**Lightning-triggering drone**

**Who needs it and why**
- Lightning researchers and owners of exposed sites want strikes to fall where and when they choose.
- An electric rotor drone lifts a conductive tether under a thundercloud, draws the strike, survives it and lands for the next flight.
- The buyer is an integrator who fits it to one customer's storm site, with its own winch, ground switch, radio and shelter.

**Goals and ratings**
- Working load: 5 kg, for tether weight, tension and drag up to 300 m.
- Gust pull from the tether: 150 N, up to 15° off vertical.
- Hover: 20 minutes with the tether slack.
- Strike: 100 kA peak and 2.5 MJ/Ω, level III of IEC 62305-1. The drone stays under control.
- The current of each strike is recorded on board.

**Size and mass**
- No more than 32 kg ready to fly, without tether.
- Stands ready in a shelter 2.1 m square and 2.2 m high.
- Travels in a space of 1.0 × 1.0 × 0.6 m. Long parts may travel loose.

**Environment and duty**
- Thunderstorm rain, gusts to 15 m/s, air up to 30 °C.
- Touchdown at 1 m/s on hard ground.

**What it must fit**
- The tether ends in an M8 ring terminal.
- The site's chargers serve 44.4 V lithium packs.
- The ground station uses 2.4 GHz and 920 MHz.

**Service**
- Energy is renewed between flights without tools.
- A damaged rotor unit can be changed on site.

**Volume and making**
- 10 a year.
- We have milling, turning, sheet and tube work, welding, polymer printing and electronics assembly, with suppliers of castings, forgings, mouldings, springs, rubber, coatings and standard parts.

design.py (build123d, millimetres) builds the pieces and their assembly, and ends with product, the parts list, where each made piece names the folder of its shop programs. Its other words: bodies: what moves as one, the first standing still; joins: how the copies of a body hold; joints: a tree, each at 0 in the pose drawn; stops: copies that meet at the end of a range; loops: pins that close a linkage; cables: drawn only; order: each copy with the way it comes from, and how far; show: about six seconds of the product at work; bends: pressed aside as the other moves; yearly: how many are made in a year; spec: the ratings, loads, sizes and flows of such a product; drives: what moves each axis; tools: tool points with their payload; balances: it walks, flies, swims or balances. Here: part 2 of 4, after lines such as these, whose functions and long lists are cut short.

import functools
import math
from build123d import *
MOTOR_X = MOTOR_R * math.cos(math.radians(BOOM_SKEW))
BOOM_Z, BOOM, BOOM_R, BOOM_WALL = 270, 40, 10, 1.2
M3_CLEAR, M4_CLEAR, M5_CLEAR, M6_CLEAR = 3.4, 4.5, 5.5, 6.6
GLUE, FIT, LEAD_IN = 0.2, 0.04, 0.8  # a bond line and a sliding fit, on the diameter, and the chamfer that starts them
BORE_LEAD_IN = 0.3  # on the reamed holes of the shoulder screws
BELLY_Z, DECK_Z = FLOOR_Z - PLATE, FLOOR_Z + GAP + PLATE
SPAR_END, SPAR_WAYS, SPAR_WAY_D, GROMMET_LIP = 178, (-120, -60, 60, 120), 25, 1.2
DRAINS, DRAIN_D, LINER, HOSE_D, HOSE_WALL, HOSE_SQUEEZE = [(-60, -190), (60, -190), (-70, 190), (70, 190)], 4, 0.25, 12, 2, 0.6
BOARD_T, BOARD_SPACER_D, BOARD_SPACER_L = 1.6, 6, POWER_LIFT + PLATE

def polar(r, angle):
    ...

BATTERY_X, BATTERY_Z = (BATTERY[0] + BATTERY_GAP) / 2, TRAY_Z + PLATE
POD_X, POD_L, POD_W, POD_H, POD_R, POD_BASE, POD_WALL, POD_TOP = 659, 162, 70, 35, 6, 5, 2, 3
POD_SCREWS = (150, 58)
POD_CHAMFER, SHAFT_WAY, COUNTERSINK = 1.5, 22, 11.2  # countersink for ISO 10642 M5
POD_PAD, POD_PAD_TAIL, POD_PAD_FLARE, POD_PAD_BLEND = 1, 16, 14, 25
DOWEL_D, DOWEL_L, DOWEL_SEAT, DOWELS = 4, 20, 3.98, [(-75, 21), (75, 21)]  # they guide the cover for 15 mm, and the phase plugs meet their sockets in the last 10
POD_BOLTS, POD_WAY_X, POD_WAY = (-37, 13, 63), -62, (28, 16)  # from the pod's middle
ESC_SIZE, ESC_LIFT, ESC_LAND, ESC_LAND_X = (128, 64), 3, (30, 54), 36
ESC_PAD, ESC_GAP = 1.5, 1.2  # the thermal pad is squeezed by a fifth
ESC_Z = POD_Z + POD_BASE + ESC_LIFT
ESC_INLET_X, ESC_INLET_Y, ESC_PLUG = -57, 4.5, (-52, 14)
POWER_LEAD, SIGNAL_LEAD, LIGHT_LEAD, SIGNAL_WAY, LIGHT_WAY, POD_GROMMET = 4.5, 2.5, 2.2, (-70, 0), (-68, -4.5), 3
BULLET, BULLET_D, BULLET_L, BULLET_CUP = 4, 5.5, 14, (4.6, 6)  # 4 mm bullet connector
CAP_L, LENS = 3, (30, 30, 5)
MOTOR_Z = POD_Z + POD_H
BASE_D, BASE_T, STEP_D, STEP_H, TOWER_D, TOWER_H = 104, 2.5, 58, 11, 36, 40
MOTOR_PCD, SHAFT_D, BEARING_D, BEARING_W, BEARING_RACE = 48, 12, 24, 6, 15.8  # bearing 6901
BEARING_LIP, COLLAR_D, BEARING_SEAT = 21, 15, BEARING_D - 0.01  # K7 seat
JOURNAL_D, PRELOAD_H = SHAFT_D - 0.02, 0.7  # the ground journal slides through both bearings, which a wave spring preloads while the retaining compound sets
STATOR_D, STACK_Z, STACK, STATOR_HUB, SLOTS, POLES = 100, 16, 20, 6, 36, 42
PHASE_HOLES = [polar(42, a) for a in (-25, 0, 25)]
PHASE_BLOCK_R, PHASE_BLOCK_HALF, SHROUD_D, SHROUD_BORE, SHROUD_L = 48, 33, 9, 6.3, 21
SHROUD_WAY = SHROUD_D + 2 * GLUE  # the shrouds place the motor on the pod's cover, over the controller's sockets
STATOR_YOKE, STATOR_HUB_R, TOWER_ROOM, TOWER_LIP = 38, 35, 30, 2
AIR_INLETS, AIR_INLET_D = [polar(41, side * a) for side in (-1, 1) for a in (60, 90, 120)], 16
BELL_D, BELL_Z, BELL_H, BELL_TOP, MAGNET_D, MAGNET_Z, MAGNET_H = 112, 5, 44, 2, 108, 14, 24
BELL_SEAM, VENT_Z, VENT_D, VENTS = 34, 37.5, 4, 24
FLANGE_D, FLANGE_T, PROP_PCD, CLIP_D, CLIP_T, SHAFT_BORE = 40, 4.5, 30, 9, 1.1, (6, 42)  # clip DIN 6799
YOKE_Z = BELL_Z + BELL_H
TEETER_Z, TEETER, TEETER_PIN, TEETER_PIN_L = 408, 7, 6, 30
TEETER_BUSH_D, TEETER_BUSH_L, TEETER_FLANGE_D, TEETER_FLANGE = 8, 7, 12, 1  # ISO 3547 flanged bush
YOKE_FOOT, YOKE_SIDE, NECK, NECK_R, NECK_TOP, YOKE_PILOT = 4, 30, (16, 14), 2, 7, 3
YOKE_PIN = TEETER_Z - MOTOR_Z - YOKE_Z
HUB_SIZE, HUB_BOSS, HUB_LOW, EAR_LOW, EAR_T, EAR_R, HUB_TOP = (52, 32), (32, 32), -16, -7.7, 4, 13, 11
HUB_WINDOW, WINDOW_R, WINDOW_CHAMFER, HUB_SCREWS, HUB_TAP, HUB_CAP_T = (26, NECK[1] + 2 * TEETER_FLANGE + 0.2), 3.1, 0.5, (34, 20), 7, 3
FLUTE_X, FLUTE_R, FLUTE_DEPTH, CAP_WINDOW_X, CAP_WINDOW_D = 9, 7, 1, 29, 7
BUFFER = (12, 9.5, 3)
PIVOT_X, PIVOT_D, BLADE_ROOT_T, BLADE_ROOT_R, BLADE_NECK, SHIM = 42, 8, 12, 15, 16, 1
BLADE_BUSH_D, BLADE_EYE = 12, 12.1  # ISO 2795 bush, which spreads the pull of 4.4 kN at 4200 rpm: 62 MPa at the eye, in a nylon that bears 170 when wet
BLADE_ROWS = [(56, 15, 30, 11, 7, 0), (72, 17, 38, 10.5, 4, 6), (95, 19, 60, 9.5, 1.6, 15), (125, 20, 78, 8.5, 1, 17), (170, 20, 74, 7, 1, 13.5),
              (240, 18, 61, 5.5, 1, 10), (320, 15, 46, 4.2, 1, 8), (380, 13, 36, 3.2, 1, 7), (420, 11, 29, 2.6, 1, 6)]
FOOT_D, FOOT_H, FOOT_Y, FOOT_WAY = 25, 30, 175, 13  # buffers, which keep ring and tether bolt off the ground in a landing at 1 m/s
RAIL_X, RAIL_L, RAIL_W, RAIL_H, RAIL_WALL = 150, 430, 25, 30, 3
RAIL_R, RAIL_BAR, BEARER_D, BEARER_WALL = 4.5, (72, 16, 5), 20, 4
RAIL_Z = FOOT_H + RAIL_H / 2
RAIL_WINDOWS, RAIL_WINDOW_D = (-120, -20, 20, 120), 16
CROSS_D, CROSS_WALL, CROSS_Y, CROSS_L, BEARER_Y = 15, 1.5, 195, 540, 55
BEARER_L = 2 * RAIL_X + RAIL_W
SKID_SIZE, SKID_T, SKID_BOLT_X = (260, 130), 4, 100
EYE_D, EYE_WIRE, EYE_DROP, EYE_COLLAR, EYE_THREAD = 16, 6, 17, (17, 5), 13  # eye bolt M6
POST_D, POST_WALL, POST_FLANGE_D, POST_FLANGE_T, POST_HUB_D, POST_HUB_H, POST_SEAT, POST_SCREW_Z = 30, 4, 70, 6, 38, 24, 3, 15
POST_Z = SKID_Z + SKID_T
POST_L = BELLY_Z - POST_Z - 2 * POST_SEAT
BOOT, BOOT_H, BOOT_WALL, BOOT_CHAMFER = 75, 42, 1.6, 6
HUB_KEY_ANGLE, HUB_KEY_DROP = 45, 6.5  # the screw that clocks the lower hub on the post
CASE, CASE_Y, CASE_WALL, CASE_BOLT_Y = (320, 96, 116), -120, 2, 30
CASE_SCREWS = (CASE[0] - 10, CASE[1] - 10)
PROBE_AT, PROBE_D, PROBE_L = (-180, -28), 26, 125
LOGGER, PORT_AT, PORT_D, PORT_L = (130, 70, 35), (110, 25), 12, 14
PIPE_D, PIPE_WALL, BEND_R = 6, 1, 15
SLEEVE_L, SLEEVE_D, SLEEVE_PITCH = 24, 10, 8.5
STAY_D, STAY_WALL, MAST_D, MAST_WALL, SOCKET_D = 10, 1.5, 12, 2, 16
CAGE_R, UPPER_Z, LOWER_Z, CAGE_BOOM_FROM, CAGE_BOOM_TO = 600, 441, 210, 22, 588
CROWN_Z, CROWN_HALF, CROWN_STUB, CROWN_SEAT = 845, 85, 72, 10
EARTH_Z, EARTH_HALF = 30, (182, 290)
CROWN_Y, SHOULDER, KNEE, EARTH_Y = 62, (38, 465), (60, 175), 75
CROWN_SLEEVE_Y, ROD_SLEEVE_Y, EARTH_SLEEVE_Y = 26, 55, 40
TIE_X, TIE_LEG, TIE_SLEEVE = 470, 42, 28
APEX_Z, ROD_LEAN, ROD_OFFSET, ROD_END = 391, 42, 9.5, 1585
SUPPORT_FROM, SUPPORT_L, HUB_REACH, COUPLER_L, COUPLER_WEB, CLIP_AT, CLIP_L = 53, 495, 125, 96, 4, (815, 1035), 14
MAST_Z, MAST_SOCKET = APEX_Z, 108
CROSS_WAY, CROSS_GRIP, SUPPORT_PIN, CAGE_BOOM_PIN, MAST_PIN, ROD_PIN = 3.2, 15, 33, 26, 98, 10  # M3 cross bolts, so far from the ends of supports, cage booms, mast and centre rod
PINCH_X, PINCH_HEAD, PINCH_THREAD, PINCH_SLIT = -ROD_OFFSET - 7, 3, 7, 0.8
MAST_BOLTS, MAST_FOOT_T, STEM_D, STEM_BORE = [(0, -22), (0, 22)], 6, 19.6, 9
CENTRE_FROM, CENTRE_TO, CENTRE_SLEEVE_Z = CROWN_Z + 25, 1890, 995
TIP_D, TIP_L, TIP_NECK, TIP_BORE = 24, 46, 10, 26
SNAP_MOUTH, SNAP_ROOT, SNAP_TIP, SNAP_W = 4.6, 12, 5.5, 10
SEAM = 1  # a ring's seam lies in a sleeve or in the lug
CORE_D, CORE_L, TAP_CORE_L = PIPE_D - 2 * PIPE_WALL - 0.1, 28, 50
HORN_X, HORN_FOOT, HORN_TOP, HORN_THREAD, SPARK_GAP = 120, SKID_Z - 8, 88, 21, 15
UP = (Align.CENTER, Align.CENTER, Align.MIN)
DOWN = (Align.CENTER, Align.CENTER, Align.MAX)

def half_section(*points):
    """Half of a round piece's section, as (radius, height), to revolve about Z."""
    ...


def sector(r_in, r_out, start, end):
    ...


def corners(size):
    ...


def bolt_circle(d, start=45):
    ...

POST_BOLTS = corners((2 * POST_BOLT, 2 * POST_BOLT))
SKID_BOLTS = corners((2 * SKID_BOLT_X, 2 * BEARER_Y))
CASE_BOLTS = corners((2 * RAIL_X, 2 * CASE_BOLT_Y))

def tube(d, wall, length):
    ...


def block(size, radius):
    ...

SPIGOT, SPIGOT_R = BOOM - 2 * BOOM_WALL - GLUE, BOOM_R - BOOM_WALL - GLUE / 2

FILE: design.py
def make_dowel():
    with BuildPart() as part:
        Cylinder(DOWEL_D / 2, DOWEL_L, align=UP)
        chamfer(part.edges().filter_by(GeomType.CIRCLE), 0.4)
    return part.part


def make_pod_grommet():  # grips the leads under their solder joints
    with BuildPart() as part:
        with BuildSketch():
            SlotOverall(POD_WAY[0] - GLUE, POD_WAY[1] - GLUE)
            for (x, y), d in (((ESC_INLET_X, ESC_INLET_Y), POWER_LEAD), ((ESC_INLET_X, -ESC_INLET_Y), POWER_LEAD), (SIGNAL_WAY, SIGNAL_LEAD), (LIGHT_WAY, LIGHT_LEAD)):
                with Locations((x - POD_WAY_X, y)):
                    Circle(d / 2, mode=Mode.SUBTRACT)
        extrude(amount=POD_GROMMET)
    return part.part


def make_thermal_pad():
    return block((*ESC_LAND, ESC_PAD), 3)


def pod_room():
    with BuildSketch(mode=Mode.PRIVATE) as room:
        Rectangle(POD_L - 2 * POD_WALL, POD_W - 2 * POD_WALL)
        with Locations(corners((POD_SCREWS[0] + 12, POD_SCREWS[1] + 12))):
            RectangleRounded(21, 21, 3.4, mode=Mode.SUBTRACT)
        with Locations([(x + math.copysign(6, x), y + 6) for x, y in DOWELS]):
            RectangleRounded(21, 21, 3.4, mode=Mode.SUBTRACT)
        fillet(room.vertices().filter_by(lambda v: abs(v.X) > POD_L / 2 - POD_WALL - 0.01 or abs(v.Y) > POD_W / 2 - POD_WALL - 0.01), 4.5)
    return room.sketch


def pod_pad():
    """The raised pad on the cover: round under the motor, with a tail toward the chassis."""
    tail, motor = -POD_L / 2 - 1, MOTOR_X - POD_X
    half = POD_PAD_TAIL / 2 + (motor - tail) * math.tan(math.radians(POD_PAD_FLARE))
    with BuildSketch(mode=Mode.PRIVATE) as pad:
        Polygon((tail, -POD_PAD_TAIL / 2), (motor, -half), (motor, half), (tail, POD_PAD_TAIL / 2), align=None)
        with Locations((motor, 0)):
            Circle(BASE_D / 2)
        fillet(pad.vertices().filter_by(lambda v: tail + 1 < v.X < motor), POD_PAD_BLEND)
    return pad.sketch


def make_pod_cover():
    height = POD_H - POD_BASE
    with BuildPart() as part:
        with BuildSketch():
            RectangleRounded(POD_L, POD_W, POD_R)
        extrude(amount=height)
        chamfer(part.edges().group_by(Axis.Z)[-1], POD_CHAMFER)
        with BuildSketch(Plane.XY.offset(height)):
            Rectangle(POD_L, POD_W)
            add(pod_pad(), mode=Mode.SUBTRACT)
        extrude(amount=-POD_PAD, mode=Mode.SUBTRACT)
        extrude(pod_room(), height - POD_TOP, mode=Mode.SUBTRACT)
        with Locations(DOWELS), Locations(Plane.YX):
            CounterSinkHole(M4_CLEAR / 2, M4_CLEAR / 2 + LEAD_IN, DOWEL_L - POD_BASE + 1, counter_sink_angle=90)
        with Locations([(x, y, height) for x, y in corners(POD_SCREWS)]):
            Hole(M4_CLEAR / 2)
        with Locations((MOTOR_X - POD_X, 0, height)):
            Hole(SHAFT_WAY / 2)
            with Locations(bolt_circle(MOTOR_PCD)):
                Hole(M4_CLEAR / 2)
            with Locations(PHASE_HOLES):
                CounterSinkHole(SHROUD_WAY / 2, SHROUD_WAY / 2 + LEAD_IN, counter_sink_angle=90)
    return part.part


def make_end_cap():
    with BuildPart() as part:
        with BuildSketch():
            RectangleRounded(BOOM, BOOM, BOOM_R)
        extrude(amount=CAP_L)
        with BuildSketch():
            RectangleRounded(SPIGOT, SPIGOT, SPIGOT_R)
            RectangleRounded(SPIGOT - 4, SPIGOT - 4, SPIGOT_R - 2, mode=Mode.SUBTRACT)
        extrude(amount=-6)
        with BuildSketch(Plane.XY.offset(CAP_L)):
            RectangleRounded(LENS[0] + GLUE, LENS[1] + GLUE, 7)
        extrude(amount=-1, mode=Mode.SUBTRACT)
        Cylinder(4.5, 3, align=DOWN)
        Cylinder((5 + GLUE) / 2, 20, mode=Mode.SUBTRACT)
    return part.part


def make_light_lens():
    with BuildPart() as part:
        with BuildSketch():
            RectangleRounded(LENS[0], LENS[1], 7)
        extrude(amount=LENS[2])
        fillet(part.edges().group_by(Axis.Z)[-1], 2.5)
        with BuildSketch():
            RectangleRounded(LENS[0] - 6, LENS[1] - 6, 4)
        extrude(amount=LENS[2] - 1.5, mode=Mode.SUBTRACT)
    return part.part


def make_led():
    with BuildPart() as part:
        Cylinder(2.9, 1, align=UP)
        Cylinder(2.5, 8.6, align=UP)
        fillet(part.edges().filter_by(GeomType.CIRCLE).sort_by(Axis.Z)[-1], 2.4)
        with GridLocations(2.5, 0, 2, 1):
            Box(0.5, 0.5, 4, align=DOWN)
    return part.part


# ================================================================ motor
def make_motor_base():
    seat, lip, tower, room, low = BEARING_SEAT / 2, BEARING_LIP / 2, (TOWER_D - FIT) / 2, TOWER_ROOM / 2, BEARING_W + TOWER_LIP
    with BuildPart() as part:
        revolve(half_section((seat + 0.3, 0), (BASE_D / 2, 0), (BASE_D / 2, BASE_T), (STEP_D / 2, BASE_T), (STEP_D / 2, STEP_H), (tower, STEP_H), (tower, TOWER_H - 0.8), (tower - 0.8, TOWER_H),
                             (seat + 0.3, TOWER_H), (seat, TOWER_H - 0.3), (seat, TOWER_H - BEARING_W), (lip, TOWER_H - BEARING_W), (lip, TOWER_H - low), (room, TOWER_H - low),
                             (room, low), (lip, low), (lip, BEARING_W), (seat, BEARING_W), (seat, 0.3)))
        with Locations(bolt_circle(MOTOR_PCD) + bolt_circle(MOTOR_PCD, 0)):
            Hole(4 / 2)
        with Locations(PHASE_HOLES):
            Hole(SHROUD_WAY / 2)
        with Locations(AIR_INLETS):
            Hole(AIR_INLET_D / 2)
    return part.part


def make_stator():
    yoke = STATOR_YOKE
    with BuildPart() as part:
        revolve(half_section((TOWER_D / 2, STEP_H), (STATOR_HUB_R, STEP_H), (STATOR_HUB_R, STACK_Z), (yoke, STACK_Z), (yoke, STACK_Z + STACK), (yoke - 6, STACK_Z + STACK), (yoke - 6, STEP_H + STATOR_HUB), (TOWER_D / 2, STEP_H + STATOR_HUB)))
        with Locations(bolt_circle(MOTOR_PCD, 0)):
            Hole(M4_CLEAR / 2)
        with BuildSketch(Plane.XY.offset(STACK_Z)):  # teeth
            with PolarLocations(yoke - 1, SLOTS):
                Polygon((0, -1.5), (11, -1.5), (11, -3.4), (13, -3.4), (13, 3.4), (11, 3.4), (11, 1.5), (0, 1.5), align=None)
            Circle(STATOR_D / 2, mode=Mode.INTERSECT)
        extrude(amount=STACK)
        with Locations((0, 0, STACK_Z + STACK / 2)), PolarLocations(yoke + 5, SLOTS):  # coils
            Box(9, 6, STACK + 8)
    return part.part


def make_phase_socket():
    r = BULLET_D / 2
    with BuildPart() as part:
        revolve(half_section((0, -BOARD_T - 0.6), (1.8, -BOARD_T - 0.6), (1.8, 0), (r, 0), (r, BULLET_L), (BULLET / 2 + 0.4, BULLET_L), (BULLET / 2, BULLET_L - 0.6), (BULLET / 2, 4), (0, 4)))
    return part.part


BULLET_Z = ESC_Z + BOARD_T - MOTOR_Z


def make_phase_plug():  # its shoulder bears on the phase block, and its solder cup is potted in there
    pin, body, cup, shoulder = (BULLET + FIT) / 2, BULLET_D / 2, BULLET_CUP[0] / 2, -BULLET_Z
    with BuildPart() as part:
        revolve(half_section((0, 5), (1.2, 5), (pin, 6.5), (pin, BULLET_L + 0.6), (body, BULLET_L + 3), (body, shoulder), (cup, shoulder), (cup, shoulder + BULLET_CUP[1]), (0, shoulder + BULLET_CUP[1])))
    return part.part


def make_phase_block():  # holds a motor's three plugs in shrouds that find the sockets; bedded on the motor's base, with its heel under the stator
    heel, mouth_r, body, cup = STEP_D / 2 + 0.5, SHROUD_BORE / 2, (BULLET_D + GLUE) / 2, (BULLET_CUP[0] + GLUE) / 2
    socket_top = BULLET_Z + BULLET_L
    with BuildPart(mode=Mode.PRIVATE) as bore:
        revolve(half_section((0, -SHROUD_L), (mouth_r + 0.6, -SHROUD_L), (mouth_r, 1.5 - SHROUD_L), (mouth_r, socket_top + 1), (body, socket_top + 2), (body, 0), (cup, 0), (cup, STEP_H), (0, STEP_H)))
    with BuildPart() as part:
        for r, top in ((PHASE_BLOCK_R, STEP_H - 2), (STATOR_HUB_R, STEP_H - GLUE)):
            with BuildSketch(Plane.XY.offset(BASE_T)):
                add(sector(heel, r, -PHASE_BLOCK_HALF, PHASE_BLOCK_HALF))
            extrude(amount=top - BASE_T)
        with Locations([(*p, BASE_T) for p in PHASE_HOLES]):
            Cylinder(SHROUD_D / 2, BASE_T + SHROUD_L, align=DOWN)
        with Locations(PHASE_HOLES):
            add(bore.part, mode=Mode.SUBTRACT)
    return part.part


def make_magnet_ring():
    with BuildPart() as part:
        with BuildSketch():
            Circle(MAGNET_D / 2)
            Circle(MAGNET_D / 2 - 1.5, mode=Mode.SUBTRACT)
            with PolarLocations(STATOR_D / 2 + 0.5, POLES):
                Rectangle(2.4, 6, align=(Align.MIN, Align.CENTER))
        extrude(amount=MAGNET_H)
    return part.part


BELL_BORE, BELL_SEAT, BELL_ROOM = MAGNET_D + 0.06, MAGNET_Z + MAGNET_H - BELL_Z, MAGNET_D - 2


def make_motor_bell():
    r, bore, room = BELL_D / 2, BELL_BORE / 2, BELL_ROOM / 2
    with BuildPart() as part:
        revolve(half_section((bore + 0.5, 0), (r, 0), (r, BELL_SEAM - 0.5), (r - 0.5, BELL_SEAM - 0.5), (r - 0.5, BELL_SEAM + 0.5), (r, BELL_SEAM + 0.5), (r, BELL_H - 2), (r - 2, BELL_H),
                             (SHAFT_D / 2, BELL_H), (SHAFT_D / 2, BELL_H - BELL_TOP), (room, BELL_H - BELL_TOP), (room, BELL_SEAT), (bore, BELL_SEAT), (bore, 0.5)))
        with Locations(bolt_circle(PROP_PCD)):
            Hole(M4_CLEAR / 2)
        with Locations((0, 0, VENT_Z)), PolarLocations(r, VENTS):
            Cylinder(VENT_D / 2, 10, rotation=(0, 90, 0), mode=Mode.SUBTRACT)
    return part.part


SHAFT_END, SHAFT_TOP, FLANGE_Z, CLIP_Z = -4, YOKE_Z + 2.5, YOKE_Z - BELL_TOP - FLANGE_T, -0.1


def make_motor_shaft():
    r, pilot, groove = JOURNAL_D / 2, (SHAFT_D - FIT) / 2, CLIP_Z - CLIP_T - 0.05
    with BuildPart() as part:
        revolve(half_section((0, SHAFT_END), (r - 0.5, SHAFT_END), (r, SHAFT_END + 0.5), (r, groove), (CLIP_D / 2, groove), (CLIP_D / 2, CLIP_Z), (r, CLIP_Z), (r, TOWER_H + PRELOAD_H), (COLLAR_D / 2, TOWER_H + PRELOAD_H), (COLLAR_D / 2, FLANGE_Z),
                             (FLANGE_D / 2, FLANGE_Z), (FLANGE_D / 2, FLANGE_Z + FLANGE_T), (pilot, FLANGE_Z + FLANGE_T), (pilot, SHAFT_TOP - 0.5), (pilot - 0.5, SHAFT_TOP), (0, SHAFT_TOP)))
        with Locations(Plane.YX.offset(-SHAFT_END)):
            Hole(SHAFT_BORE[0] / 2, SHAFT_BORE[1])
        with Locations(bolt_circle(PROP_PCD)):
            Hole(4 / 2)
    return part.part


def make_bearing_inner():
    return tube(BEARING_RACE, (BEARING_RACE - SHAFT_D) / 2, BEARING_W)


def make_bearing_spring():
    return make_washer(SHAFT_D + 0.2, BEARING_RACE - 0.3, PRELOAD_H)


def make_bearing_outer():
    with BuildPart() as part:
        Cylinder(BEARING_D / 2, BEARING_W, align=UP)
        chamfer(part.edges().filter_by(GeomType.CIRCLE), 0.3)
        Hole(BEARING_RACE / 2 + 0.1)
    return part.part


def make_shaft_clip():
    with BuildPart() as part:
        with BuildSketch():
            Circle(18.5 / 2)
            Circle(CLIP_D / 2, mode=Mode.SUBTRACT)
            Rectangle(10, 0.85 * CLIP_D, align=(Align.MIN, Align.CENTER), mode=Mode.SUBTRACT)
        extrude(amount=CLIP_T)
    return part.part


# ================================================================ hub and blades
def make_prop_yoke():
    with BuildPart() as part:
        with BuildSketch():
            RectangleRounded(YOKE_SIDE, YOKE_SIDE, 4)
        extrude(amount=YOKE_FOOT)
        with BuildSketch():
            RectangleRounded(*NECK, NECK_R)
        extrude(amount=YOKE_PIN + NECK_TOP)
        chamfer(part.edges().group_by(Axis.Z)[-1], LEAD_IN)
        Cylinder(SHAFT_D / 2, YOKE_PILOT, align=UP, mode=Mode.SUBTRACT)
        with Locations(bolt_circle(PROP_PCD)):
            Hole(M4_CLEAR / 2)
        with Locations((0, 0, YOKE_PIN)), Locations(Plane.XZ.offset(NECK[1] / 2), Plane.ZX.offset(NECK[1] / 2)):
            CounterSinkHole(TEETER_BUSH_D / 2, TEETER_BUSH_D / 2 + 0.4, NECK[1] / 2, counter_sink_angle=90)
    return part.part


def ear_sketch():
    with BuildSketch(mode=Mode.PRIVATE) as plan:
        x, y = HUB_SIZE[0] / 2, HUB_SIZE[1] / 2
        Polygon((PIVOT_X + EAR_R, -EAR_R + 2), (PIVOT_X + EAR_R, EAR_R - 2), (x, y), (-x, y), (-PIVOT_X - EAR_R, EAR_R - 2), (-PIVOT_X - EAR_R, -EAR_R + 2), (-x, -y), (x, -y), align=None)
        fillet(plan.vertices().filter_by(lambda v: abs(v.X) > PIVOT_X), 10)
    return plan.sketch


def make_prop_hub():
    with BuildPart() as part:
        with BuildSketch(Plane.XY.offset(EAR_LOW)):
            add(ear_sketch())
        extrude(amount=EAR_T)
        with BuildSketch(Plane.XY.offset(EAR_LOW)):
            RectangleRounded(*HUB_SIZE, 3)
        extrude(amount=HUB_TOP - EAR_LOW)
        with BuildSketch(Plane.XY.offset(EAR_LOW)):
            RectangleRounded(*HUB_BOSS, 3)
        extrude(amount=HUB_LOW - EAR_LOW)
        with BuildSketch():
            RectangleRounded(*HUB_WINDOW, WINDOW_R)
            with GridLocations(2 * FLUTE_X, HUB_SIZE[1] + 2 * (FLUTE_R - FLUTE_DEPTH), 2, 2):
                Circle(FLUTE_R)
        extrude(amount=30, both=True, mode=Mode.SUBTRACT)
        chamfer(part.faces().sort_by(Axis.Z)[0].inner_wires()[0].edges(), WINDOW_CHAMFER)
        with Locations(Plane.XZ):
            Hole(TEETER_PIN / 2)
        with Locations((0, 0, EAR_LOW + EAR_T)), GridLocations(2 * PIVOT_X, 0, 2, 1):
            CounterSinkHole(PIVOT_D / 2, PIVOT_D / 2 + BORE_LEAD_IN, counter_sink_angle=90)
        with Locations([(x, y, HUB_TOP) for x, y in corners(HUB_SCREWS)]):
            Hole(3 / 2, HUB_TAP)
    return part.part


def make_hub_cap():
    with BuildPart() as part:
        with BuildSketch():
            add(ear_sketch())
            with GridLocations(2 * CAP_WINDOW_X, 0, 2, 1):
                Circle(CAP_WINDOW_D / 2, mode=Mode.SUBTRACT)
            with Locations(corners(HUB_SCREWS)):
                Circle(M3_CLEAR / 2, mode=Mode.SUBTRACT)
        extrude(amount=HUB_CAP_T)
        with Locations((0, 0, HUB_CAP_T)), GridLocations(2 * PIVOT_X, 0, 2, 1):
            CounterSinkHole(PIVOT_D / 2, PIVOT_D / 2 + BORE_LEAD_IN, counter_sink_angle=90)
    return part.part


def make_teeter_pad():
    return block((NECK[0], NECK[1] - 1, 5), WINDOW_R)


def make_teeter_buffer():  # the yoke's neck ends its swing on one of these, 3 mm short of the hub's metal
    return block(BUFFER, 1)


def make_teeter_bush():  # its flange takes the hub's side load
    bore, r, flange, low = (TEETER_PIN + FIT / 2) / 2, TEETER_BUSH_D / 2, TEETER_FLANGE_D / 2, TEETER_FLANGE - TEETER_BUSH_L
    with BuildPart() as part:
        revolve(half_section((bore, low), (r - 0.3, low), (r, low + 0.6), (r, 0), (flange, 0), (flange, TEETER_FLANGE), (bore + 0.5, TEETER_FLANGE), (bore, TEETER_FLANGE - 0.5)))
    return part.part


def aerofoil(radius, lead, chord, thick, tail, angle):
    """A cambered section across the blade, leading edge toward +y."""
    def skin(f, side):
        half = 5 * thick * (0.2969 * math.sqrt(f) - 0.126 * f - 0.3516 * f**2 + 0.2843 * f**3 - 0.1036 * f**4) * (1 - 0.3 * tail / thick) + f * tail / 2
        camber = 0.1 * chord * f * (1 - f) * min(angle / 6, 1)
        return Vector(radius - PIVOT_X, lead - f * chord, camber + side * half).rotate(Axis.X, angle)

    stations = (1, 0.8, 0.6, 0.4, 0.22, 0.09, 0.02)
    points = [skin(f, 1) for f in stations] + [skin(0, 0)] + [skin(f, -1) for f in stations[::-1]]
    along = [0, 2, 4, 6, 7.8, 9.2, 10.2, 10.8]
    return Face(Wire([Edge.make_spline(points, parameters=along + [2 * along[-1] - s for s in along[-2::-1]]), Edge.make_line(points[-1], points[0])]))


def blade_row(radius):
    """The blade's row at any radius, on curves that pass through the given rows and never overshoot them."""
    rates = [[(v - u) / (b[0] - a[0]) for u, v in zip(a, b)] for a, b in zip(BLADE_ROWS, BLADE_ROWS[1:])]
    slopes = [rates[0], *([2 * p * q / (p + q) if p * q > 0 else 0 for p, q in zip(a, b)] for a, b in zip(rates, rates[1:])), rates[-1]]
    k = max(i for i, row in enumerate(BLADE_ROWS[:-1]) if row[0] <= radius)
    h = BLADE_ROWS[k + 1][0] - BLADE_ROWS[k][0]
    t = (radius - BLADE_ROWS[k][0]) / h
    return [(1 + 2 * t) * (1 - t) ** 2 * a + t * (1 - t) ** 2 * h * p + t * t * (3 - 2 * t) * b + t * t * (t - 1) * h * q for a, b, p, q in zip(*BLADE_ROWS[k:k + 2], *slopes[k:k + 2])]


@functools.cache
def make_blade_ccw():
    with BuildPart() as part:
        loft([aerofoil(*blade_row(radius)) for radius in range(BLADE_ROWS[0][0], BLADE_ROWS[-1][0] + 1, 14)])
        with BuildSketch():
            Circle(BLADE_ROOT_R)
            Polygon((-1.4, 14.9), (-1.4, -14.9), (10, -BLADE_NECK), (19, -BLADE_NECK), (19, BLADE_NECK), (10, BLADE_NECK), align=None)
        extrude(amount=BLADE_ROOT_T / 2, both=True)
        Hole(BLADE_EYE / 2)
    return part.part


def make_blade_cw():
    with BuildPart() as part:
        add(mirror(make_blade_ccw(), Plane.XZ, mode=Mode.PRIVATE))
    return part.part


def make_blade_bush():
    with BuildPart() as part:
        Cylinder(BLADE_BUSH_D / 2, BLADE_ROOT_T, align=UP)
        Hole(PIVOT_D / 2)
        chamfer(part.edges().filter_by(GeomType.CIRCLE), BORE_LEAD_IN)
    return part.part


def make_blade_shim():
    return tube(22, (22 - PIVOT_D - 0.3) / 2, SHIM)


# ================================================================ landing frame
# Rails and bearers insulate: but for the spark horn, the metal that hangs on the aircraft ends 50 mm from the earth ring. Their spring adds to the stroke of the feet.
RAIL_CROSSINGS = [(s * y, d) for s in (-1, 1) for y, d in ((CROSS_Y, CROSS_D), (BEARER_Y, BEARER_D))]
RAIL_HOLES = [s * (CASE_Y + d) for s in (-1, 1) for d in (-CASE_BOLT_Y, CASE_BOLT_Y)]


def make_landing_rail():
    with BuildPart() as part:
        with BuildSketch(Plane.XZ):
            RectangleRounded(RAIL_W, RAIL_H, RAIL_R)
            RectangleRounded(RAIL_W - 2 * RAIL_WALL, RAIL_H - 2 * RAIL_WALL, RAIL_R - RAIL_WALL, mode=Mode.SUBTRACT)
        extrude(amount=RAIL_L / 2, both=True)
        for y, d in RAIL_CROSSINGS:
            with Locations(Plane.YZ), Locations((y, 0)):
                Hole((d + GLUE) / 2)
        with GridLocations(0, 2 * FOOT_Y, 1, 2):  # a foot's screw, and the way to it
            Hole(M6_CLEAR / 2)
            Cylinder(FOOT_WAY / 2, RAIL_H, align=UP, mode=Mode.SUBTRACT)
        with Locations([(0, y) for y in RAIL_WINDOWS]):
            Cylinder(RAIL_WINDOW_D / 2, RAIL_H, align=UP, mode=Mode.SUBTRACT)
        with Locations([(0, y) for y in RAIL_HOLES]):
            Cylinder(M4_CLEAR / 2, RAIL_H, align=UP, mode=Mode.SUBTRACT)
    return part.part


def make_rail_bar():  # gives the logger's screws their thread
    with BuildPart() as part:
        Box(*RAIL_BAR, align=DOWN)
        with GridLocations(2 * CASE_BOLT_Y, 0, 2, 1):
            Hole(4 / 2)
    return part.part


def make_cross_tube():
    return tube(CROSS_D, CROSS_WALL, CROSS_L)


def make_bearer_tube():
    with BuildPart() as part:
        with BuildSketch(Plane.YZ):
            Circle(BEARER_D / 2)
            Circle(BEARER_D / 2 - BEARER_WALL, mode=Mode.SUBTRACT)
        extrude(amount=BEARER_L / 2, both=True)
        with GridLocations(2 * SKID_BOLT_X, 0, 2, 1):
            Hole(M4_CLEAR / 2)
    return part.part


def make_landing_plate():
    with BuildPart() as part:
        with BuildSketch():
            RectangleRounded(*SKID_SIZE, 6)
            with Locations(SKID_BOLTS):
                Circle(M4_CLEAR / 2, mode=Mode.SUBTRACT)
            with Locations(POST_BOLTS):
                Circle(M5_CLEAR / 2, mode=Mode.SUBTRACT)
            with Locations((0, 0), (HORN_X, 0)):
                Circle(M6_CLEAR / 2, mode=Mode.SUBTRACT)
            with PolarLocations(POST_D / 2 - POST_WALL - 1, 2):  # drains of the post
                Circle(DRAIN_D / 2, mode=Mode.SUBTRACT)
        extrude(amount=SKID_T)
    return part.part


def make_tether_eye():  # takes the tether's pull on the thrust axis, by a leader of insulating cord
    with BuildPart() as part:
        Cylinder(6 / 2, EYE_THREAD, align=DOWN)
        Cylinder(EYE_COLLAR[0] / 2, EYE_COLLAR[1], align=UP)
        with Locations((0, 0, EYE_DROP)):
            Torus((EYE_D + EYE_WIRE) / 2, EYE_WIRE / 2, rotation=(90, 0, 0))
    return part.part


def make_post_flange():
    bore, lip = (POST_D + GLUE) / 2, POST_D / 2 - POST_WALL
    with BuildPart() as part:
        revolve(half_section((lip, 0), (POST_FLANGE_D / 2, 0), (POST_FLANGE_D / 2, POST_FLANGE_T), (POST_HUB_D / 2, POST_FLANGE_T), (POST_HUB_D / 2, POST_HUB_H - 0.5), (POST_HUB_D / 2 - 0.5, POST_HUB_H),
                             (bore + 0.5, POST_HUB_H), (bore, POST_HUB_H - 0.5), (bore, POST_SEAT), (lip, POST_SEAT)))
        with Locations(POST_BOLTS):
            Hole(5 / 2)
        with Locations(Plane.YZ.offset(POST_HUB_D / 2)), Locations((0, POST_SCREW_Z)):
            Hole(M4_CLEAR / 2, 8)
    return part.part

POST_TAPS = (POST_SCREW_Z - POST_SEAT, POST_L - POST_SCREW_Z + POST_SEAT)
HUB_KEY_TAP = LOWER_Z - HUB_KEY_DROP - POST_Z - POST_SEAT


def make_post():
    with BuildPart() as part:
        with BuildSketch():
            Circle(POST_D / 2)
            Circle(POST_D / 2 - POST_WALL, mode=Mode.SUBTRACT)
        extrude(amount=POST_L)
        with Locations(Plane.YZ.offset(POST_D / 2)), Locations([(0, z) for z in POST_TAPS]):
            Hole(4 / 2, 8)
        with Locations(Rot(0, 0, HUB_KEY_ANGLE) * Pos(POST_D / 2, 0, HUB_KEY_TAP) * Rot(0, 90, 0)):
            Hole(4 / 2, 8)
    return part.part


def make_post_boot():
    with BuildPart() as part:
        with BuildSketch():
            RectangleRounded(BOOT, BOOT, 2)
        extrude(amount=BOOT_H - BOOT_CHAMFER)
        with BuildSketch(Plane.XY.offset(BOOT_H - BOOT_CHAMFER)):
            Rectangle(BOOT - 2 * BOOT_WALL, BOOT - 2 * BOOT_WALL)
        extrude(amount=BOOT_CHAMFER, taper=45)
        with BuildSketch():  # a saddle over both bearers
            RectangleRounded(BOOT + 2 * BOOT_WALL, SKID_SIZE[1], 2)
        extrude(amount=BOOT_WALL)
        with BuildSketch():
            Rectangle(BOOT - 2 * BOOT_WALL, BOOT - 2 * BOOT_WALL)
        extrude(amount=BOOT_H - BOOT_CHAMFER - BOOT_WALL, mode=Mode.SUBTRACT)
        with BuildSketch(Plane.XY.offset(BOOT_H - BOOT_CHAMFER - BOOT_WALL)):
            Rectangle(BOOT - 3 * BOOT_WALL, BOOT - 3 * BOOT_WALL)
        extrude(amount=BOOT_CHAMFER, taper=45, mode=Mode.SUBTRACT)
        Hole(POST_D / 2 + 0.3)
    return part.part


def make_rubber_foot():
    with BuildPart() as part:
        Cylinder(FOOT_D / 2, FOOT_H, align=DOWN)
        fillet(part.edges().filter_by(GeomType.CIRCLE).sort_by(Axis.Z)[0], 2)
        Hole(6 / 2, 8)
    return part.part


def make_logger_case():
    with BuildPart() as part:
        with BuildSketch():
            RectangleRounded(CASE[0], CASE[1], 5)
        extrude(amount=CASE[2])
        with BuildSketch(Plane.XY.offset(CASE_WALL + 1)):
            RectangleRounded(CASE[0] - 2 * CASE_WALL, CASE[1] - 2 * CASE_WALL, 3)
            with Locations(corners(CASE_SCREWS)):
                Circle(4.2, mode=Mode.SUBTRACT)
        extrude(amount=CASE[2], mode=Mode.SUBTRACT)
        for z in (0, 85):  # two collars for the probe
            with BuildSketch(Plane.XY.offset(z)):
                with Locations(PROBE_AT):
                    Circle(PROBE_D / 2 + 2.5)
                    Rectangle(-CASE[0] / 2 - PROBE_AT[0] + 1, 14, align=(Align.MIN, Align.CENTER))
            extrude(amount=10)
        with Locations((*PROBE_AT, CASE_WALL)):
            Cylinder((PROBE_D + GLUE) / 2, PROBE_L, align=UP, mode=Mode.SUBTRACT)
        with Locations([(x, y, CASE[2]) for x, y in corners(CASE_SCREWS)]):
            Hole(2.3 / 2, 11)
        with Locations([(x, y, CASE_WALL + 1) for x, y in CASE_BOLTS]):
            Hole(M4_CLEAR / 2, CASE_WALL + 1)
        with Locations([(x, y, CASE_WALL + 1) for x, y in corners((CASE[0] - 80, CASE[1] - 14))]):  # drains
            Hole(4 / 2, CASE_WALL + 1)
        with Locations(Plane.YZ.offset(-CASE[0] / 2)), Locations((PROBE_AT[1], 25)):
            Hole(3.4 / 2, CASE_WALL + 0.5)
        with Locations(Plane.XZ.offset(CASE[1] / 2)), Locations(PORT_AT):
            Hole(PORT_D / 2 + 0.25, CASE_WALL)
    return part.part


def make_logger_lid():
    with BuildPart() as part:
        with BuildSketch():
            RectangleRounded(CASE[0], CASE[1], 5)
            with Locations(corners(CASE_SCREWS)):
                Circle(M3_CLEAR / 2, mode=Mode.SUBTRACT)
        extrude(amount=CASE_WALL)
    return part.part


def make_logger():
    return block(LOGGER, 4)


def make_logger_port():  # the logger is charged and read here, with the case shut
    r = PORT_D / 2
    with BuildPart() as part:
        revolve(half_section((0, -PORT_L), (r, -PORT_L), (r, 0), (r + 3, 0), (r + 3, 2), (r + 2, 2), (r + 2, 6), (r + 1, 7), (0, 7)))
    return part.part


def make_current_probe():
    with BuildPart() as part:
        Cylinder(PROBE_D / 2, PROBE_L, align=UP)
        chamfer(part.edges().filter_by(GeomType.CIRCLE), 1)
    return part.part


# ================================================================ cage: insulating supports
def snap_sketch():
    """The room of a pipe in a clip that opens toward +y: a seat between two long springy jaws with barbs and a lead-in."""
    r, mouth, jaw = PIPE_D / 2 + 0.05, SNAP_MOUTH / 2, SNAP_W / 2
    barb = math.sqrt(r**2 - mouth**2)
    side = [(r - 1, -r), (r - 1, -SNAP_ROOT), (r, -SNAP_ROOT), (r, barb), (mouth, barb), (mouth, barb + 0.8), (mouth + 1.5, SNAP_TIP + 0.5), (mouth + 1.5, SNAP_ROOT)]
    with BuildSketch(mode=Mode.PRIVATE) as room:
        Polygon(*side, *[(-x, y) for x, y in side[::-1]], align=None)
        with GridLocations(2 * jaw + 1, 0, 2, 1):
            Rectangle(1, 2 * SNAP_ROOT)
    return room.sketch


def mouth(d):
    """The lead-in of a socket that opens toward +z at z = 0."""
    with BuildPart(mode=Mode.PRIVATE) as cone:
        revolve(half_section((0, -LEAD_IN - 0.5), (d / 2 - 0.5, -LEAD_IN - 0.5), (d / 2 + LEAD_IN + 0.5, 0.5), (0, 0.5)))
    return cone.part


def cross_way():
    """The hole of a cross bolt along y, with a spot face at each end."""
    side = [(0, CROSS_GRIP / 2 + 4), (4.5, CROSS_GRIP / 2 + 4), (4.5, CROSS_GRIP / 2), (CROSS_WAY / 2 + 0.1, CROSS_GRIP / 2)]
    with BuildPart(mode=Mode.PRIVATE) as way:
        with BuildSketch():
            Polygon(*[(x, -y) for x, y in side], *side[::-1], align=None)
        revolve(axis=Axis.Y)
    return way.part


def pinned(d, wall, length, *pins):
    """A tube, or with no wall a rod, with the holes of its cross bolts."""
    with BuildPart() as part:
        Cylinder(d / 2, length, align=UP)
        if wall:
            Hole(d / 2 - wall)
        with Locations(Plane.XZ), Locations([(0, z) for z in pins]):
            Hole(CROSS_WAY / 2)
    return part.part


def make_ring_stay():
    reach, drop = EARTH_HALF[1] - RAIL_L / 2, RAIL_Z - EARTH_Z
    with BuildPart() as part:
        with BuildSketch(Plane.XZ):
            RectangleRounded(RAIL_W - 2 * RAIL_WALL - GLUE, RAIL_H - 2 * RAIL_WALL - GLUE, RAIL_R - RAIL_WALL)
        extrude(amount=10)
        with BuildSketch(Plane.XZ):
            RectangleRounded(RAIL_W, RAIL_H, RAIL_R)
        extrude(amount=-3)
        with BuildSketch(Plane.XZ):
            Circle(STAY_D / 2)
        extrude(amount=-reach)
        with Locations((0, reach, -drop - SNAP_TIP)):
            Box(12, SNAP_W, drop + SNAP_TIP + 6, align=UP)
        with BuildSketch(Plane((0, reach, -drop), x_dir=(0, 1, 0), z_dir=(-1, 0, 0))):
            add(snap_sketch())
        extrude(amount=10, both=True, mode=Mode.SUBTRACT)
    return part.part


MAST_L, SUPPORT_PINS = CROWN_Z + CROWN_SEAT - MAST_Z, (SUPPORT_PIN, SUPPORT_L - SUPPORT_PIN)


def make_mast():
    return pinned(MAST_D, MAST_WALL, MAST_L, MAST_PIN)


def make_cage_boom():
    return pinned(STAY_D, STAY_WALL, CAGE_BOOM_TO - CAGE_BOOM_FROM, CAGE_BOOM_PIN)


def make_rod_support():
    return pinned(STAY_D, STAY_WALL, SUPPORT_L, *SUPPORT_PINS)


def make_rod_hub():
    boom_z, top, reach = UPPER_Z - APEX_Z, 92, 66
    tip, belly, tray = polar(HUB_REACH, 90 - ROD_LEAN), BELLY_Z - APEX_Z - 2, BATTERY_Z - APEX_Z
    with BuildPart() as part:
        revolve(half_section((0, belly), (STEM_D / 2 - 1, belly), (STEM_D / 2, belly + 1), (STEM_D / 2, tray), (10, tray), (10, MAST_SOCKET), (0, MAST_SOCKET)))  # the stem stands in tray, deck and belly
        with BuildSketch(Plane.XY.offset(tray)):
            SlotCenterPoint((0, 0), MAST_BOLTS[1], 20.4)
            with Locations(MAST_BOLTS):
                Circle(M4_CLEAR / 2, mode=Mode.SUBTRACT)
        extrude(amount=MAST_FOOT_T)
        for k in range(4):
            with Locations(Rot(0, 0, 45 + 90 * k) * Rot(0, ROD_LEAN, 0) * Pos(0, 0, 3)):
                Cylinder(SOCKET_D / 2, HUB_REACH - 3, align=UP)
            with Locations(Rot(0, 0, 90 * k) * Pos(0, 0, boom_z) * Rot(0, 90, 0)):
                Cylinder(SOCKET_D / 2, reach, align=UP)
            with BuildSketch(Plane.XZ.rotated((0, 0, 45 + 90 * k))):  # webs
                Polygon((0, 0), tip, (0, top), align=None)
            extrude(amount=1.5, both=True)
            with BuildSketch(Plane.XZ.rotated((0, 0, 90 * k))):
                Polygon((0, -4), (reach, boom_z - 4), (reach, boom_z + 4), (0, top), align=None)
            extrude(amount=1.5, both=True)
        with Locations((0, 0, MAST_SOCKET)):  # the socket drains through stem and post
            CounterBoreHole(STEM_BORE / 2, (MAST_D + GLUE) / 2, MAST_SOCKET)
        with Locations((0, 0, MAST_PIN)):
            add(cross_way(), mode=Mode.SUBTRACT)
        for k in range(4):
            with Locations(Rot(0, 0, 45 + 90 * k) * Rot(0, ROD_LEAN, 0) * Pos(0, 0, SUPPORT_FROM + SUPPORT_PIN), Rot(0, 0, 90 * k) * Pos(CAGE_BOOM_FROM + CAGE_BOOM_PIN, 0, boom_z)):
                add(cross_way(), mode=Mode.SUBTRACT)
            with Locations(Rot(0, 0, 45 + 90 * k) * Rot(0, ROD_LEAN, 0) * Pos(0, 0, SUPPORT_FROM) * Rot(0, 90, 0)):  # drains the socket
                Cylinder(DRAIN_D / 2, SOCKET_D, align=UP, mode=Mode.SUBTRACT)
            with Locations(Rot(0, 0, 45 + 90 * k) * Rot(0, ROD_LEAN, 0) * Pos(0, 0, SUPPORT_FROM), Rot(0, 0, 90 * k) * Pos(CAGE_BOOM_FROM, 0, boom_z) * Rot(0, 90, 0)):
                Cylinder((STAY_D + GLUE) / 2, HUB_REACH, align=UP, mode=Mode.SUBTRACT)
            with Locations(Rot(0, 0, 45 + 90 * k) * Rot(0, ROD_LEAN, 0) * Pos(0, 0, HUB_REACH), Rot(0, 0, 90 * k) * Pos(reach, 0, boom_z) * Rot(0, 90, 0)):
                add(mouth(STAY_D + GLUE), mode=Mode.SUBTRACT)
        with Locations((0, 0, MAST_SOCKET)):
            add(mouth(MAST_D + GLUE), mode=Mode.SUBTRACT)
    return part.part


def make_lower_hub():
    height, reach = 2 * (BELLY_Z - POST_HUB_H - LOWER_Z), 66
    with BuildPart() as part:
        Cylinder(POST_D / 2 + 5, height)
        with BuildSketch():
            RegularPolygon(reach - 16, 4)
        extrude(amount=1.5, both=True)
        with PolarLocations(0, 4), Locations(Rot(0, 90, 0)):
            Cylinder(SOCKET_D / 2, reach, align=UP)
        Hole((POST_D + GLUE) / 2)
        with PolarLocations(CAGE_BOOM_FROM, 4), Locations(Rot(0, 90, 0)):
            Cylinder((STAY_D + GLUE) / 2, reach, align=UP, mode=Mode.SUBTRACT)
        with PolarLocations(CAGE_BOOM_FROM + CAGE_BOOM_PIN, 4):
            add(cross_way(), mode=Mode.SUBTRACT)
        with PolarLocations(reach, 4), Locations(Rot(0, 90, 0)):
            add(mouth(STAY_D + GLUE), mode=Mode.SUBTRACT)
        with Locations(Plane.XY.offset(height / 2), Plane.YX.offset(height / 2)):
            add(mouth(POST_D + GLUE), mode=Mode.SUBTRACT)
        with Locations(Rot(0, 0, HUB_KEY_ANGLE) * Pos(POST_D / 2 + 5, 0, -HUB_KEY_DROP) * Rot(0, 90, 0)):
            CounterBoreHole(4.2 / 2, 4, POST_D / 2 + 5 - POST_HUB_D / 2, 8)
    return part.part


def tee(z):
    """The crosspiece at a cage boom's end, which spaces a pair of conductors."""
    splay = math.atan2(KNEE[0] - SHOULDER[0], SHOULDER[1] - KNEE[1])
    half = SHOULDER[0] + (SHOULDER[1] - z) * math.tan(splay)
    with BuildPart() as part:
        with BuildSketch():
            x, end, flare = SNAP_W / 2, half + SNAP_TIP, half - SNAP_ROOT - 2
            Polygon((x, -end), (x, end), (-x, end), (-x, flare), (-28, 6), (-28, -6), (-x, -flare), (-x, -end), align=None)
        extrude(amount=SOCKET_D / 2, both=True)
        with Locations(Rot(0, -90, 0)):
            Cylinder(SOCKET_D / 2 - 0.5, 75, align=UP)
            with Locations((0, 0, CAGE_R - CAGE_BOOM_TO)):
                Cylinder((STAY_D + GLUE) / 2, 75, align=UP, mode=Mode.SUBTRACT)
            with Locations((0, 0, 75)):
                add(mouth(STAY_D + GLUE), mode=Mode.SUBTRACT)
        for side in (0, 180):
            with BuildSketch(Plane(Rot(0, 0, side) * Pos(0, half, 0) * Rot(math.degrees(splay), 0, 0))):
                add(snap_sketch())
            extrude(amount=SOCKET_D, both=True, mode=Mode.SUBTRACT)
    return part.part


def make_upper_tee():
    return tee(UPPER_Z)


def make_lower_tee():
    return tee(LOWER_Z)


def make_crown():
    end, low = CROWN_HALF + SNAP_W / 2, -SNAP_ROOT - 5
    with BuildPart() as part:
        for plane in (Plane.XZ, Plane.YZ):
            with BuildSketch(plane):
                Polygon((end, SNAP_TIP), (-end, SNAP_TIP), (-end, low), (-end + 20, low), (-10, -26), (10, -26), (end - 20, low), (end, low), align=None)
            extrude(amount=6, both=True)
        with BuildSketch(Plane.XY.offset(1)):
            RegularPolygon(CROWN_HALF - 22, 4)
        extrude(amount=3)
        revolve(half_section((0, -32), (9, -32), (9, 14), (7, 18), (7, CROWN_STUB), (0, CROWN_STUB)))
        with Locations((0, 0, CENTRE_FROM + ROD_PIN - CROWN_Z)):
            Cylinder(4, CROSS_GRIP, rotation=(90, 0, 0))
            add(cross_way(), mode=Mode.SUBTRACT)
        with Locations((0, 0, CROWN_SEAT)):
            Cylinder((MAST_D + GLUE) / 2, 50, align=DOWN, mode=Mode.SUBTRACT)
        with Locations((0, 0, CROWN_STUB)):
            Cylinder((PIPE_D + GLUE) / 2, CROWN_Z + CROWN_STUB - CENTRE_FROM, align=DOWN, mode=Mode.SUBTRACT)
            add(mouth(PIPE_D + GLUE), mode=Mode.SUBTRACT)
        with Locations(Plane.YX.offset(32)):
            add(mouth(MAST_D + GLUE), mode=Mode.SUBTRACT)
        for k in range(4):
            with BuildSketch(Plane(Rot(0, 0, 90 * k) * Pos(CROWN_HALF, 0, 0) * Rot(90, 0, 0))):
                add(snap_sketch())
            extrude(amount=10, both=True, mode=Mode.SUBTRACT)
    return part.part


def make_support_coupler():
    with BuildPart() as part:
        Cylinder(SOCKET_D / 2, COUPLER_L)
        chamfer(part.edges().filter_by(GeomType.CIRCLE), 1)
        with Locations(Plane.XY.offset(COUPLER_L / 2), Plane.YX.offset(COUPLER_L / 2)):
            Cylinder((STAY_D + GLUE) / 2, (COUPLER_L - COUPLER_WEB) / 2, align=DOWN, mode=Mode.SUBTRACT)
            add(mouth(STAY_D + GLUE), mode=Mode.SUBTRACT)
        with Locations([(0, 0, side * (COUPLER_WEB / 2 + SUPPORT_PIN)) for side in (-1, 1)]):
            add(cross_way(), mode=Mode.SUBTRACT)
        Hole(DRAIN_D / 2)
    return part.part


def make_rod_clip():  # bonded on its support; a screw across the slit pinches the rod
    with BuildPart() as part:
        with BuildSketch():
            Circle(STAY_D / 2 + 2.5)
            with Locations((PINCH_X + 1.5, (PINCH_HEAD - PINCH_THREAD) / 2)):
                RectangleRounded(10, PINCH_HEAD + PINCH_THREAD, 0.8)
            with Locations((-ROD_OFFSET, 0)):
                Circle(PIPE_D / 2 + 1.8)
                Circle((PIPE_D + GLUE / 2) / 2, mode=Mode.SUBTRACT)
                Rectangle(CLIP_L, PINCH_SLIT, align=(Align.MAX, Align.CENTER), mode=Mode.SUBTRACT)
            Circle((STAY_D + GLUE) / 2, mode=Mode.SUBTRACT)
        extrude(amount=CLIP_L / 2, both=True)
        with Locations(Pos(PINCH_X, PINCH_HEAD, 0) * Rot(-90, 0, 0)):
            CounterBoreHole(2.3 / 2, CROSS_WAY / 2, PINCH_HEAD)
    return part.part


TIP_CENTRE, TIP_FLARE, TIP_GRIP_D = TIP_L - TIP_D / 2, 25, PIPE_D - 0.3
TIP_WAIST = Vector(polar(TIP_D / 2, -TIP_FLARE)) + Vector(0, TIP_CENTRE)
TIP_NECK_L = TIP_WAIST.Y - (TIP_WAIST.X - TIP_NECK / 2) / math.tan(math.radians(TIP_FLARE))


def make_tip_cap():  # guards the tip on the ground, and is pulled off before flight
    with BuildPart() as part:
        with BuildSketch(Plane.XZ):
            with BuildLine():
                Polyline((0, TIP_L), (0, 0), (TIP_NECK / 2, 0), (TIP_NECK / 2, TIP_NECK_L), TIP_WAIST)
                ThreePointArc(TIP_WAIST, (TIP_D / 2, TIP_CENTRE), (0, TIP_L))
            make_face()
        revolve()
        with Locations(Plane.YX):
            CounterSinkHole(TIP_GRIP_D / 2, PIPE_D / 2 + 0.5, TIP_BORE + 2, counter_sink_angle=90)
    return part.part


# ================================================================ cage: conductors
def bends(points):
    """For each corner of a bent wire: where its bend starts, its middle, where it ends, and its angle."""
    points, out = [Vector(p) for p in points], []
    for a, b, c in zip(points, points[1:], points[2:]):
        u, v = (b - a).normalized(), (c - b).normalized()
        angle = math.acos(u.dot(v))
        back = BEND_R * math.tan(angle / 2)
        out.append((b - u * back, b + (v - u).normalized() * BEND_R * (1 / math.cos(angle / 2) - 1), b + v * back, math.degrees(angle)))
    return out


def bent(points, wall=None):
    with BuildPart() as part:
        with BuildLine() as path:
            at = points[0]
            for start, middle, end, _ in bends(points):
                Line(at, start)
                ThreePointArc(start, middle, end)
                at = end
            Line(at, points[-1])
        with BuildSketch(Plane(points[0], z_dir=Vector(points[1]) - Vector(points[0]))):
            Circle(PIPE_D / 2)
            if wall:
                Circle(PIPE_D / 2 - wall, mode=Mode.SUBTRACT)
        sweep(path=path.line)
    return part.part


def conductor_path(earth_x, side):
    crown_x, earth_x, tail = CROWN_HALF + SLEEVE_PITCH, earth_x + SLEEVE_PITCH, SLEEVE_L / 2 + 2
    return [(x, side * y, z) for x, y, z in ((crown_x, CROWN_SLEEVE_Y - tail, CROWN_Z), (crown_x, CROWN_Y, CROWN_Z), (CAGE_R, *SHOULDER), (CAGE_R, *KNEE), (earth_x, EARTH_Y, EARTH_Z), (earth_x, EARTH_SLEEVE_Y - tail, EARTH_Z))]


def ring_path(half_x, half_y, seam_y):
    return [(-half_x, seam_y + SEAM / 2, 0), (-half_x, half_y, 0), (half_x, half_y, 0), (half_x, -half_y, 0), (-half_x, -half_y, 0), (-half_x, seam_y - SEAM / 2, 0)]


def swapped(v):
    return Vector(v.Y, v.X, v.Z)


SLOPE_TOP, SLOPE_FOOT = (Vector(p) for p in conductor_path(0, 1)[1:3])
SLOPE = (SLOPE_FOOT - SLOPE_TOP).normalized()
TIE_SIDE = Vector(0, 0, 1).cross(SLOPE).normalized()
TIE_AT = SLOPE_TOP + SLOPE * ((TIE_X - SLOPE_TOP.X) / SLOPE.X)
TIE_HALF = [TIE_AT + TIE_SIDE * SLEEVE_PITCH + SLOPE * s for s in (TIE_LEG, 0)]
TIE_PATH = [tuple(p) for p in TIE_HALF + [swapped(p) for p in TIE_HALF[::-1]]]
CROWN_RING_PATH = ring_path(CROWN_HALF, CROWN_HALF, CROWN_SLEEVE_Y)
EARTH_RING_PATH = ring_path(*EARTH_HALF, 0)
ROD_FRAME = Rot(0, 0, 45) * Pos(0, 0, APEX_Z) * Rot(0, ROD_LEAN, 0)
LINK_LEVEL = CROWN_Z + SLEEVE_PITCH
ROD_KNEE = (LINK_LEVEL - APEX_Z - ROD_OFFSET * math.sin(math.radians(ROD_LEAN))) / math.cos(math.radians(ROD_LEAN))
ROD_PATH = [(CROWN_HALF, ROD_SLEEVE_Y - SLEEVE_L / 2 - 2, LINK_LEVEL), (CROWN_HALF, CROWN_HALF, LINK_LEVEL), *(tuple((ROD_FRAME * Pos(-ROD_OFFSET, 0, s)).position) for s in (ROD_KNEE, ROD_END))]
CENTRE_LINK_PATH = [(0, -SLEEVE_PITCH, CENTRE_SLEEVE_Z + SLEEVE_L / 2 + 2), (0, -SLEEVE_PITCH, CENTRE_SLEEVE_Z - 40), (-15, -CROWN_HALF, LINK_LEVEL), (-ROD_SLEEVE_Y - SLEEVE_L / 2 - 2, -CROWN_HALF, LINK_LEVEL)]
HORN_PATH = [(HORN_X, 0, HORN_FOOT), (HORN_X, 0, HORN_TOP), (EARTH_HALF[0], 0, HORN_TOP), (EARTH_HALF[0], 0, EARTH_Z + PIPE_D / 2 + SPARK_GAP)]
CONDUCTOR_PATHS = {"side left": conductor_path(EARTH_HALF[0], 1), "side right": conductor_path(EARTH_HALF[0], -1), "end left": conductor_path(EARTH_HALF[1], 1), "end right": conductor_path(EARTH_HALF[1], -1)}


def make_side_conductor_left():
    return bent(CONDUCTOR_PATHS["side left"], PIPE_WALL)


def make_side_conductor_right():
    return bent(CONDUCTOR_PATHS["side right"], PIPE_WALL)


def make_end_conductor_left():
    return bent(CONDUCTOR_PATHS["end left"], PIPE_WALL)


def make_end_conductor_right():
    return bent(CONDUCTOR_PATHS["end right"], PIPE_WALL)


def make_conductor_core():  # fills a pipe's end, so that set screws and crimp bear on solid metal
    with BuildPart() as part:
        Cylinder(CORE_D / 2, CORE_L, align=UP)
    return part.part


def make_tap_core():  # pushed down the straight pipe before that is bent, to lie under the tie's crimp
    with BuildPart() as part:
        Cylinder(CORE_D / 2, TAP_CORE_L)
    return part.part


def make_spark_horn():  # the one short gap between cage and airframe, where the airframe takes up the cage's potential
    return bent(HORN_PATH)


def make_cage_tie():
    return bent(TIE_PATH, PIPE_WALL)


def make_crown_ring():
    return bent(CROWN_RING_PATH)


def make_earth_ring():
    return bent(EARTH_RING_PATH)


def make_slanted_rod():
    return bent(ROD_PATH)


def make_centre_link():
    return bent(CENTRE_LINK_PATH)


def make_centre_rod():
    return pinned(PIPE_D, None, CENTRE_TO - CENTRE_FROM, ROD_PIN)


def make_crimp_sleeve():
    with BuildPart() as part:
        with BuildSketch():
            SlotCenterPoint((SLEEVE_PITCH / 2, 0), (0, 0), SLEEVE_D)
            with Locations((0, 0), (SLEEVE_PITCH, 0)):
                Circle(PIPE_D / 2, mode=Mode.SUBTRACT)
            Rectangle(SLEEVE_D, 0.2, align=(Align.MAX, Align.CENTER), mode=Mode.SUBTRACT)  # the seam of the hook, as crimped
        extrude(amount=SLEEVE_L / 2, both=True)
    return part.part


def make_ring_clamp():  # loosened, these free each rod, and each pair of conductors with its tie, from the rings
    with BuildPart() as part:
        with BuildSketch():
            with Locations((SLEEVE_PITCH / 2, -1.5)):
                RectangleRounded(SLEEVE_PITCH + SLEEVE_D, SLEEVE_D + 3, 3)
            with Locations((0, 0), (SLEEVE_PITCH, 0)):
                Circle(PIPE_D / 2, mode=Mode.SUBTRACT)
            Rectangle(SLEEVE_D, PIPE_D, align=(Align.MAX, Align.CENTER), mode=Mode.SUBTRACT)  # the ring is laid in from the side
        extrude(amount=SLEEVE_L / 2, both=True)
        with BuildSketch(Plane.XZ.offset(PIPE_D / 2 + 1)):  # its set screws
            with Locations((SLEEVE_PITCH / 2, 0)), GridLocations(SLEEVE_PITCH, SLEEVE_L / 2, 2, 2):
                Circle(4 / 2)
        extrude(amount=5.5)
    return part.part


LUG_T, LUG_W, LUG_BOLT_X, LUG_EYE_X, LUG_EYE = 10, 22, 11, 31, 8.5  # the eye takes the tether's M8 ring terminal
ANCHOR_W, ANCHOR_WALL, ANCHOR_SHELF = 36, 4, 12


def make_tether_anchor():  # takes a tug on the tether's tail into the rail, and keeps its current out
    bolt, shelf = RAIL_X - EARTH_HALF[0] - LUG_BOLT_X, EARTH_Z + LUG_T / 2 - RAIL_Z
    with BuildPart() as part:
        with BuildSketch(Plane.XZ):
            RectangleRounded(RAIL_W + 2 * ANCHOR_WALL, RAIL_H + 2 * ANCHOR_WALL, RAIL_R + ANCHOR_WALL)
            Polygon((0, shelf), (0, RAIL_H / 2), (-RAIL_W / 2 - ANCHOR_WALL, RAIL_H / 2 - 4), (bolt + 8, shelf + ANCHOR_SHELF), (bolt - 8, shelf + ANCHOR_SHELF), (bolt - 8, shelf), align=None)
            RectangleRounded(RAIL_W + 2 * GLUE, RAIL_H + 2 * GLUE, RAIL_R, mode=Mode.SUBTRACT)
        extrude(amount=ANCHOR_W / 2, both=True)
        with Locations((bolt, 0, shelf + ANCHOR_SHELF)):
            Hole(M5_CLEAR / 2)
    return part.part


def make_tether_lug():  # both ends of the earth ring meet in it, and each is TIG-welded all round
    with BuildPart() as part:
        with BuildSketch() as plan:
            Polygon((-LUG_T / 2, -LUG_W / 2), (LUG_EYE_X, -LUG_W / 2), (LUG_EYE_X, LUG_W / 2), (-LUG_T / 2, LUG_W / 2), align=None)
            with Locations((LUG_EYE_X, 0)):
                Circle(LUG_W / 2)
                Circle(LUG_EYE / 2, mode=Mode.SUBTRACT)
            with Locations((LUG_BOLT_X, 0)):
                Circle(M5_CLEAR / 2, mode=Mode.SUBTRACT)
        extrude(amount=LUG_T / 2, both=True)
        with Locations(Plane.XZ):
            Hole((PIPE_D + GLUE) / 2)
    return part.part


# ================================================================ standard fasteners
KEY = {3: 2, 4: 2.5, 5: 3, 6: 4}
SHOULDER_SCREWS = {6: (5, 9.5, 10, 4.5, 3), 8: (6, 11, 13, 5.5, 4)}  # ISO 7379, by shoulder: thread, its length, head, its height, key


def socket_screw(d, length, head, top, key):
    with BuildPart() as part:
        revolve(half_section((0, -length), (0.38 * d, -length), (d / 2, 0.12 * d - length), *head, (0, top)))
        with BuildSketch(Plane.XY.offset(top)):
            RegularPolygon(key / 2, 6, major_radius=False)
        extrude(amount=-0.33 * d, mode=Mode.SUBTRACT)
    return part.part


def make_button_screw(d, length):
    r = min(0.95 * d, 5.25)
    return socket_screw(d, length, [(d / 2, 0), (r, 0), (r, 0.08 * d), (0.905 * r, 0.22 * d), (0.39 * d, 0.55 * d)], 0.55 * d, KEY[d])


def make_cap_screw(d, length):
    r = 0.75 * d + 0.5
    return socket_screw(d, length, [(d / 2, 0), (r, 0), (r, 0.9 * d), (0.9 * r, d)], d, d - 1)


def make_countersunk_screw(d, length):
    return socket_screw(d, length, [(d / 2, -0.62 * d), (1.12 * d, 0)], 0, KEY[d])


def make_shoulder_screw(d, length):
    thread, tail, head, top, key = SHOULDER_SCREWS[d]
    r, end = (d - FIT / 2) / 2, -length - tail
    with BuildPart() as part:
        revolve(half_section((0, end), (thread / 2 - 0.5, end), (thread / 2, end + 0.5), (thread / 2, -length), (r, -length), (r, 0), (head / 2, 0), (head / 2, top - 0.5), (head / 2 - 0.5, top), (0, top)))
        with BuildSketch(Plane.XY.offset(top)):
            RegularPolygon(key / 2, 6, major_radius=False)
        extrude(amount=-0.6 * top, mode=Mode.SUBTRACT)
    return part.part


def make_tapping_screw():
    with BuildPart() as part:
        revolve(half_section((0, -9.5), (0.3, -9.5), (1.45, -7.2), (1.45, 0), (2.75, 0), (2.75, 1.4), (1.8, 2.4), (0, 2.4)))
    return part.part


def make_nut(d, flats, height, collar=0):
    with BuildPart() as part:
        with BuildSketch():
            RegularPolygon(flats / 2, 6, major_radius=False)
        extrude(amount=height)
        if collar:
            with Locations((0, 0, height)):
                Cone(0.47 * flats, 0.4 * flats, collar, align=UP)
        Hole(d / 2)
    return part.part


def make_grommet(hole, panel, bore):
    r, lip = hole / 2, hole / 2 + 1.5
    with BuildPart() as part:
        revolve(half_section((bore / 2, -GROMMET_LIP), (lip - 0.7, -GROMMET_LIP), (lip, 0), (r, 0), (r, panel), (lip, panel), (lip - 0.7, panel + GROMMET_LIP), (bore / 2, panel + GROMMET_LIP)))
    return part.part


def make_washer(bore, d, thick):
    return tube(d, (d - bore) / 2, thick)
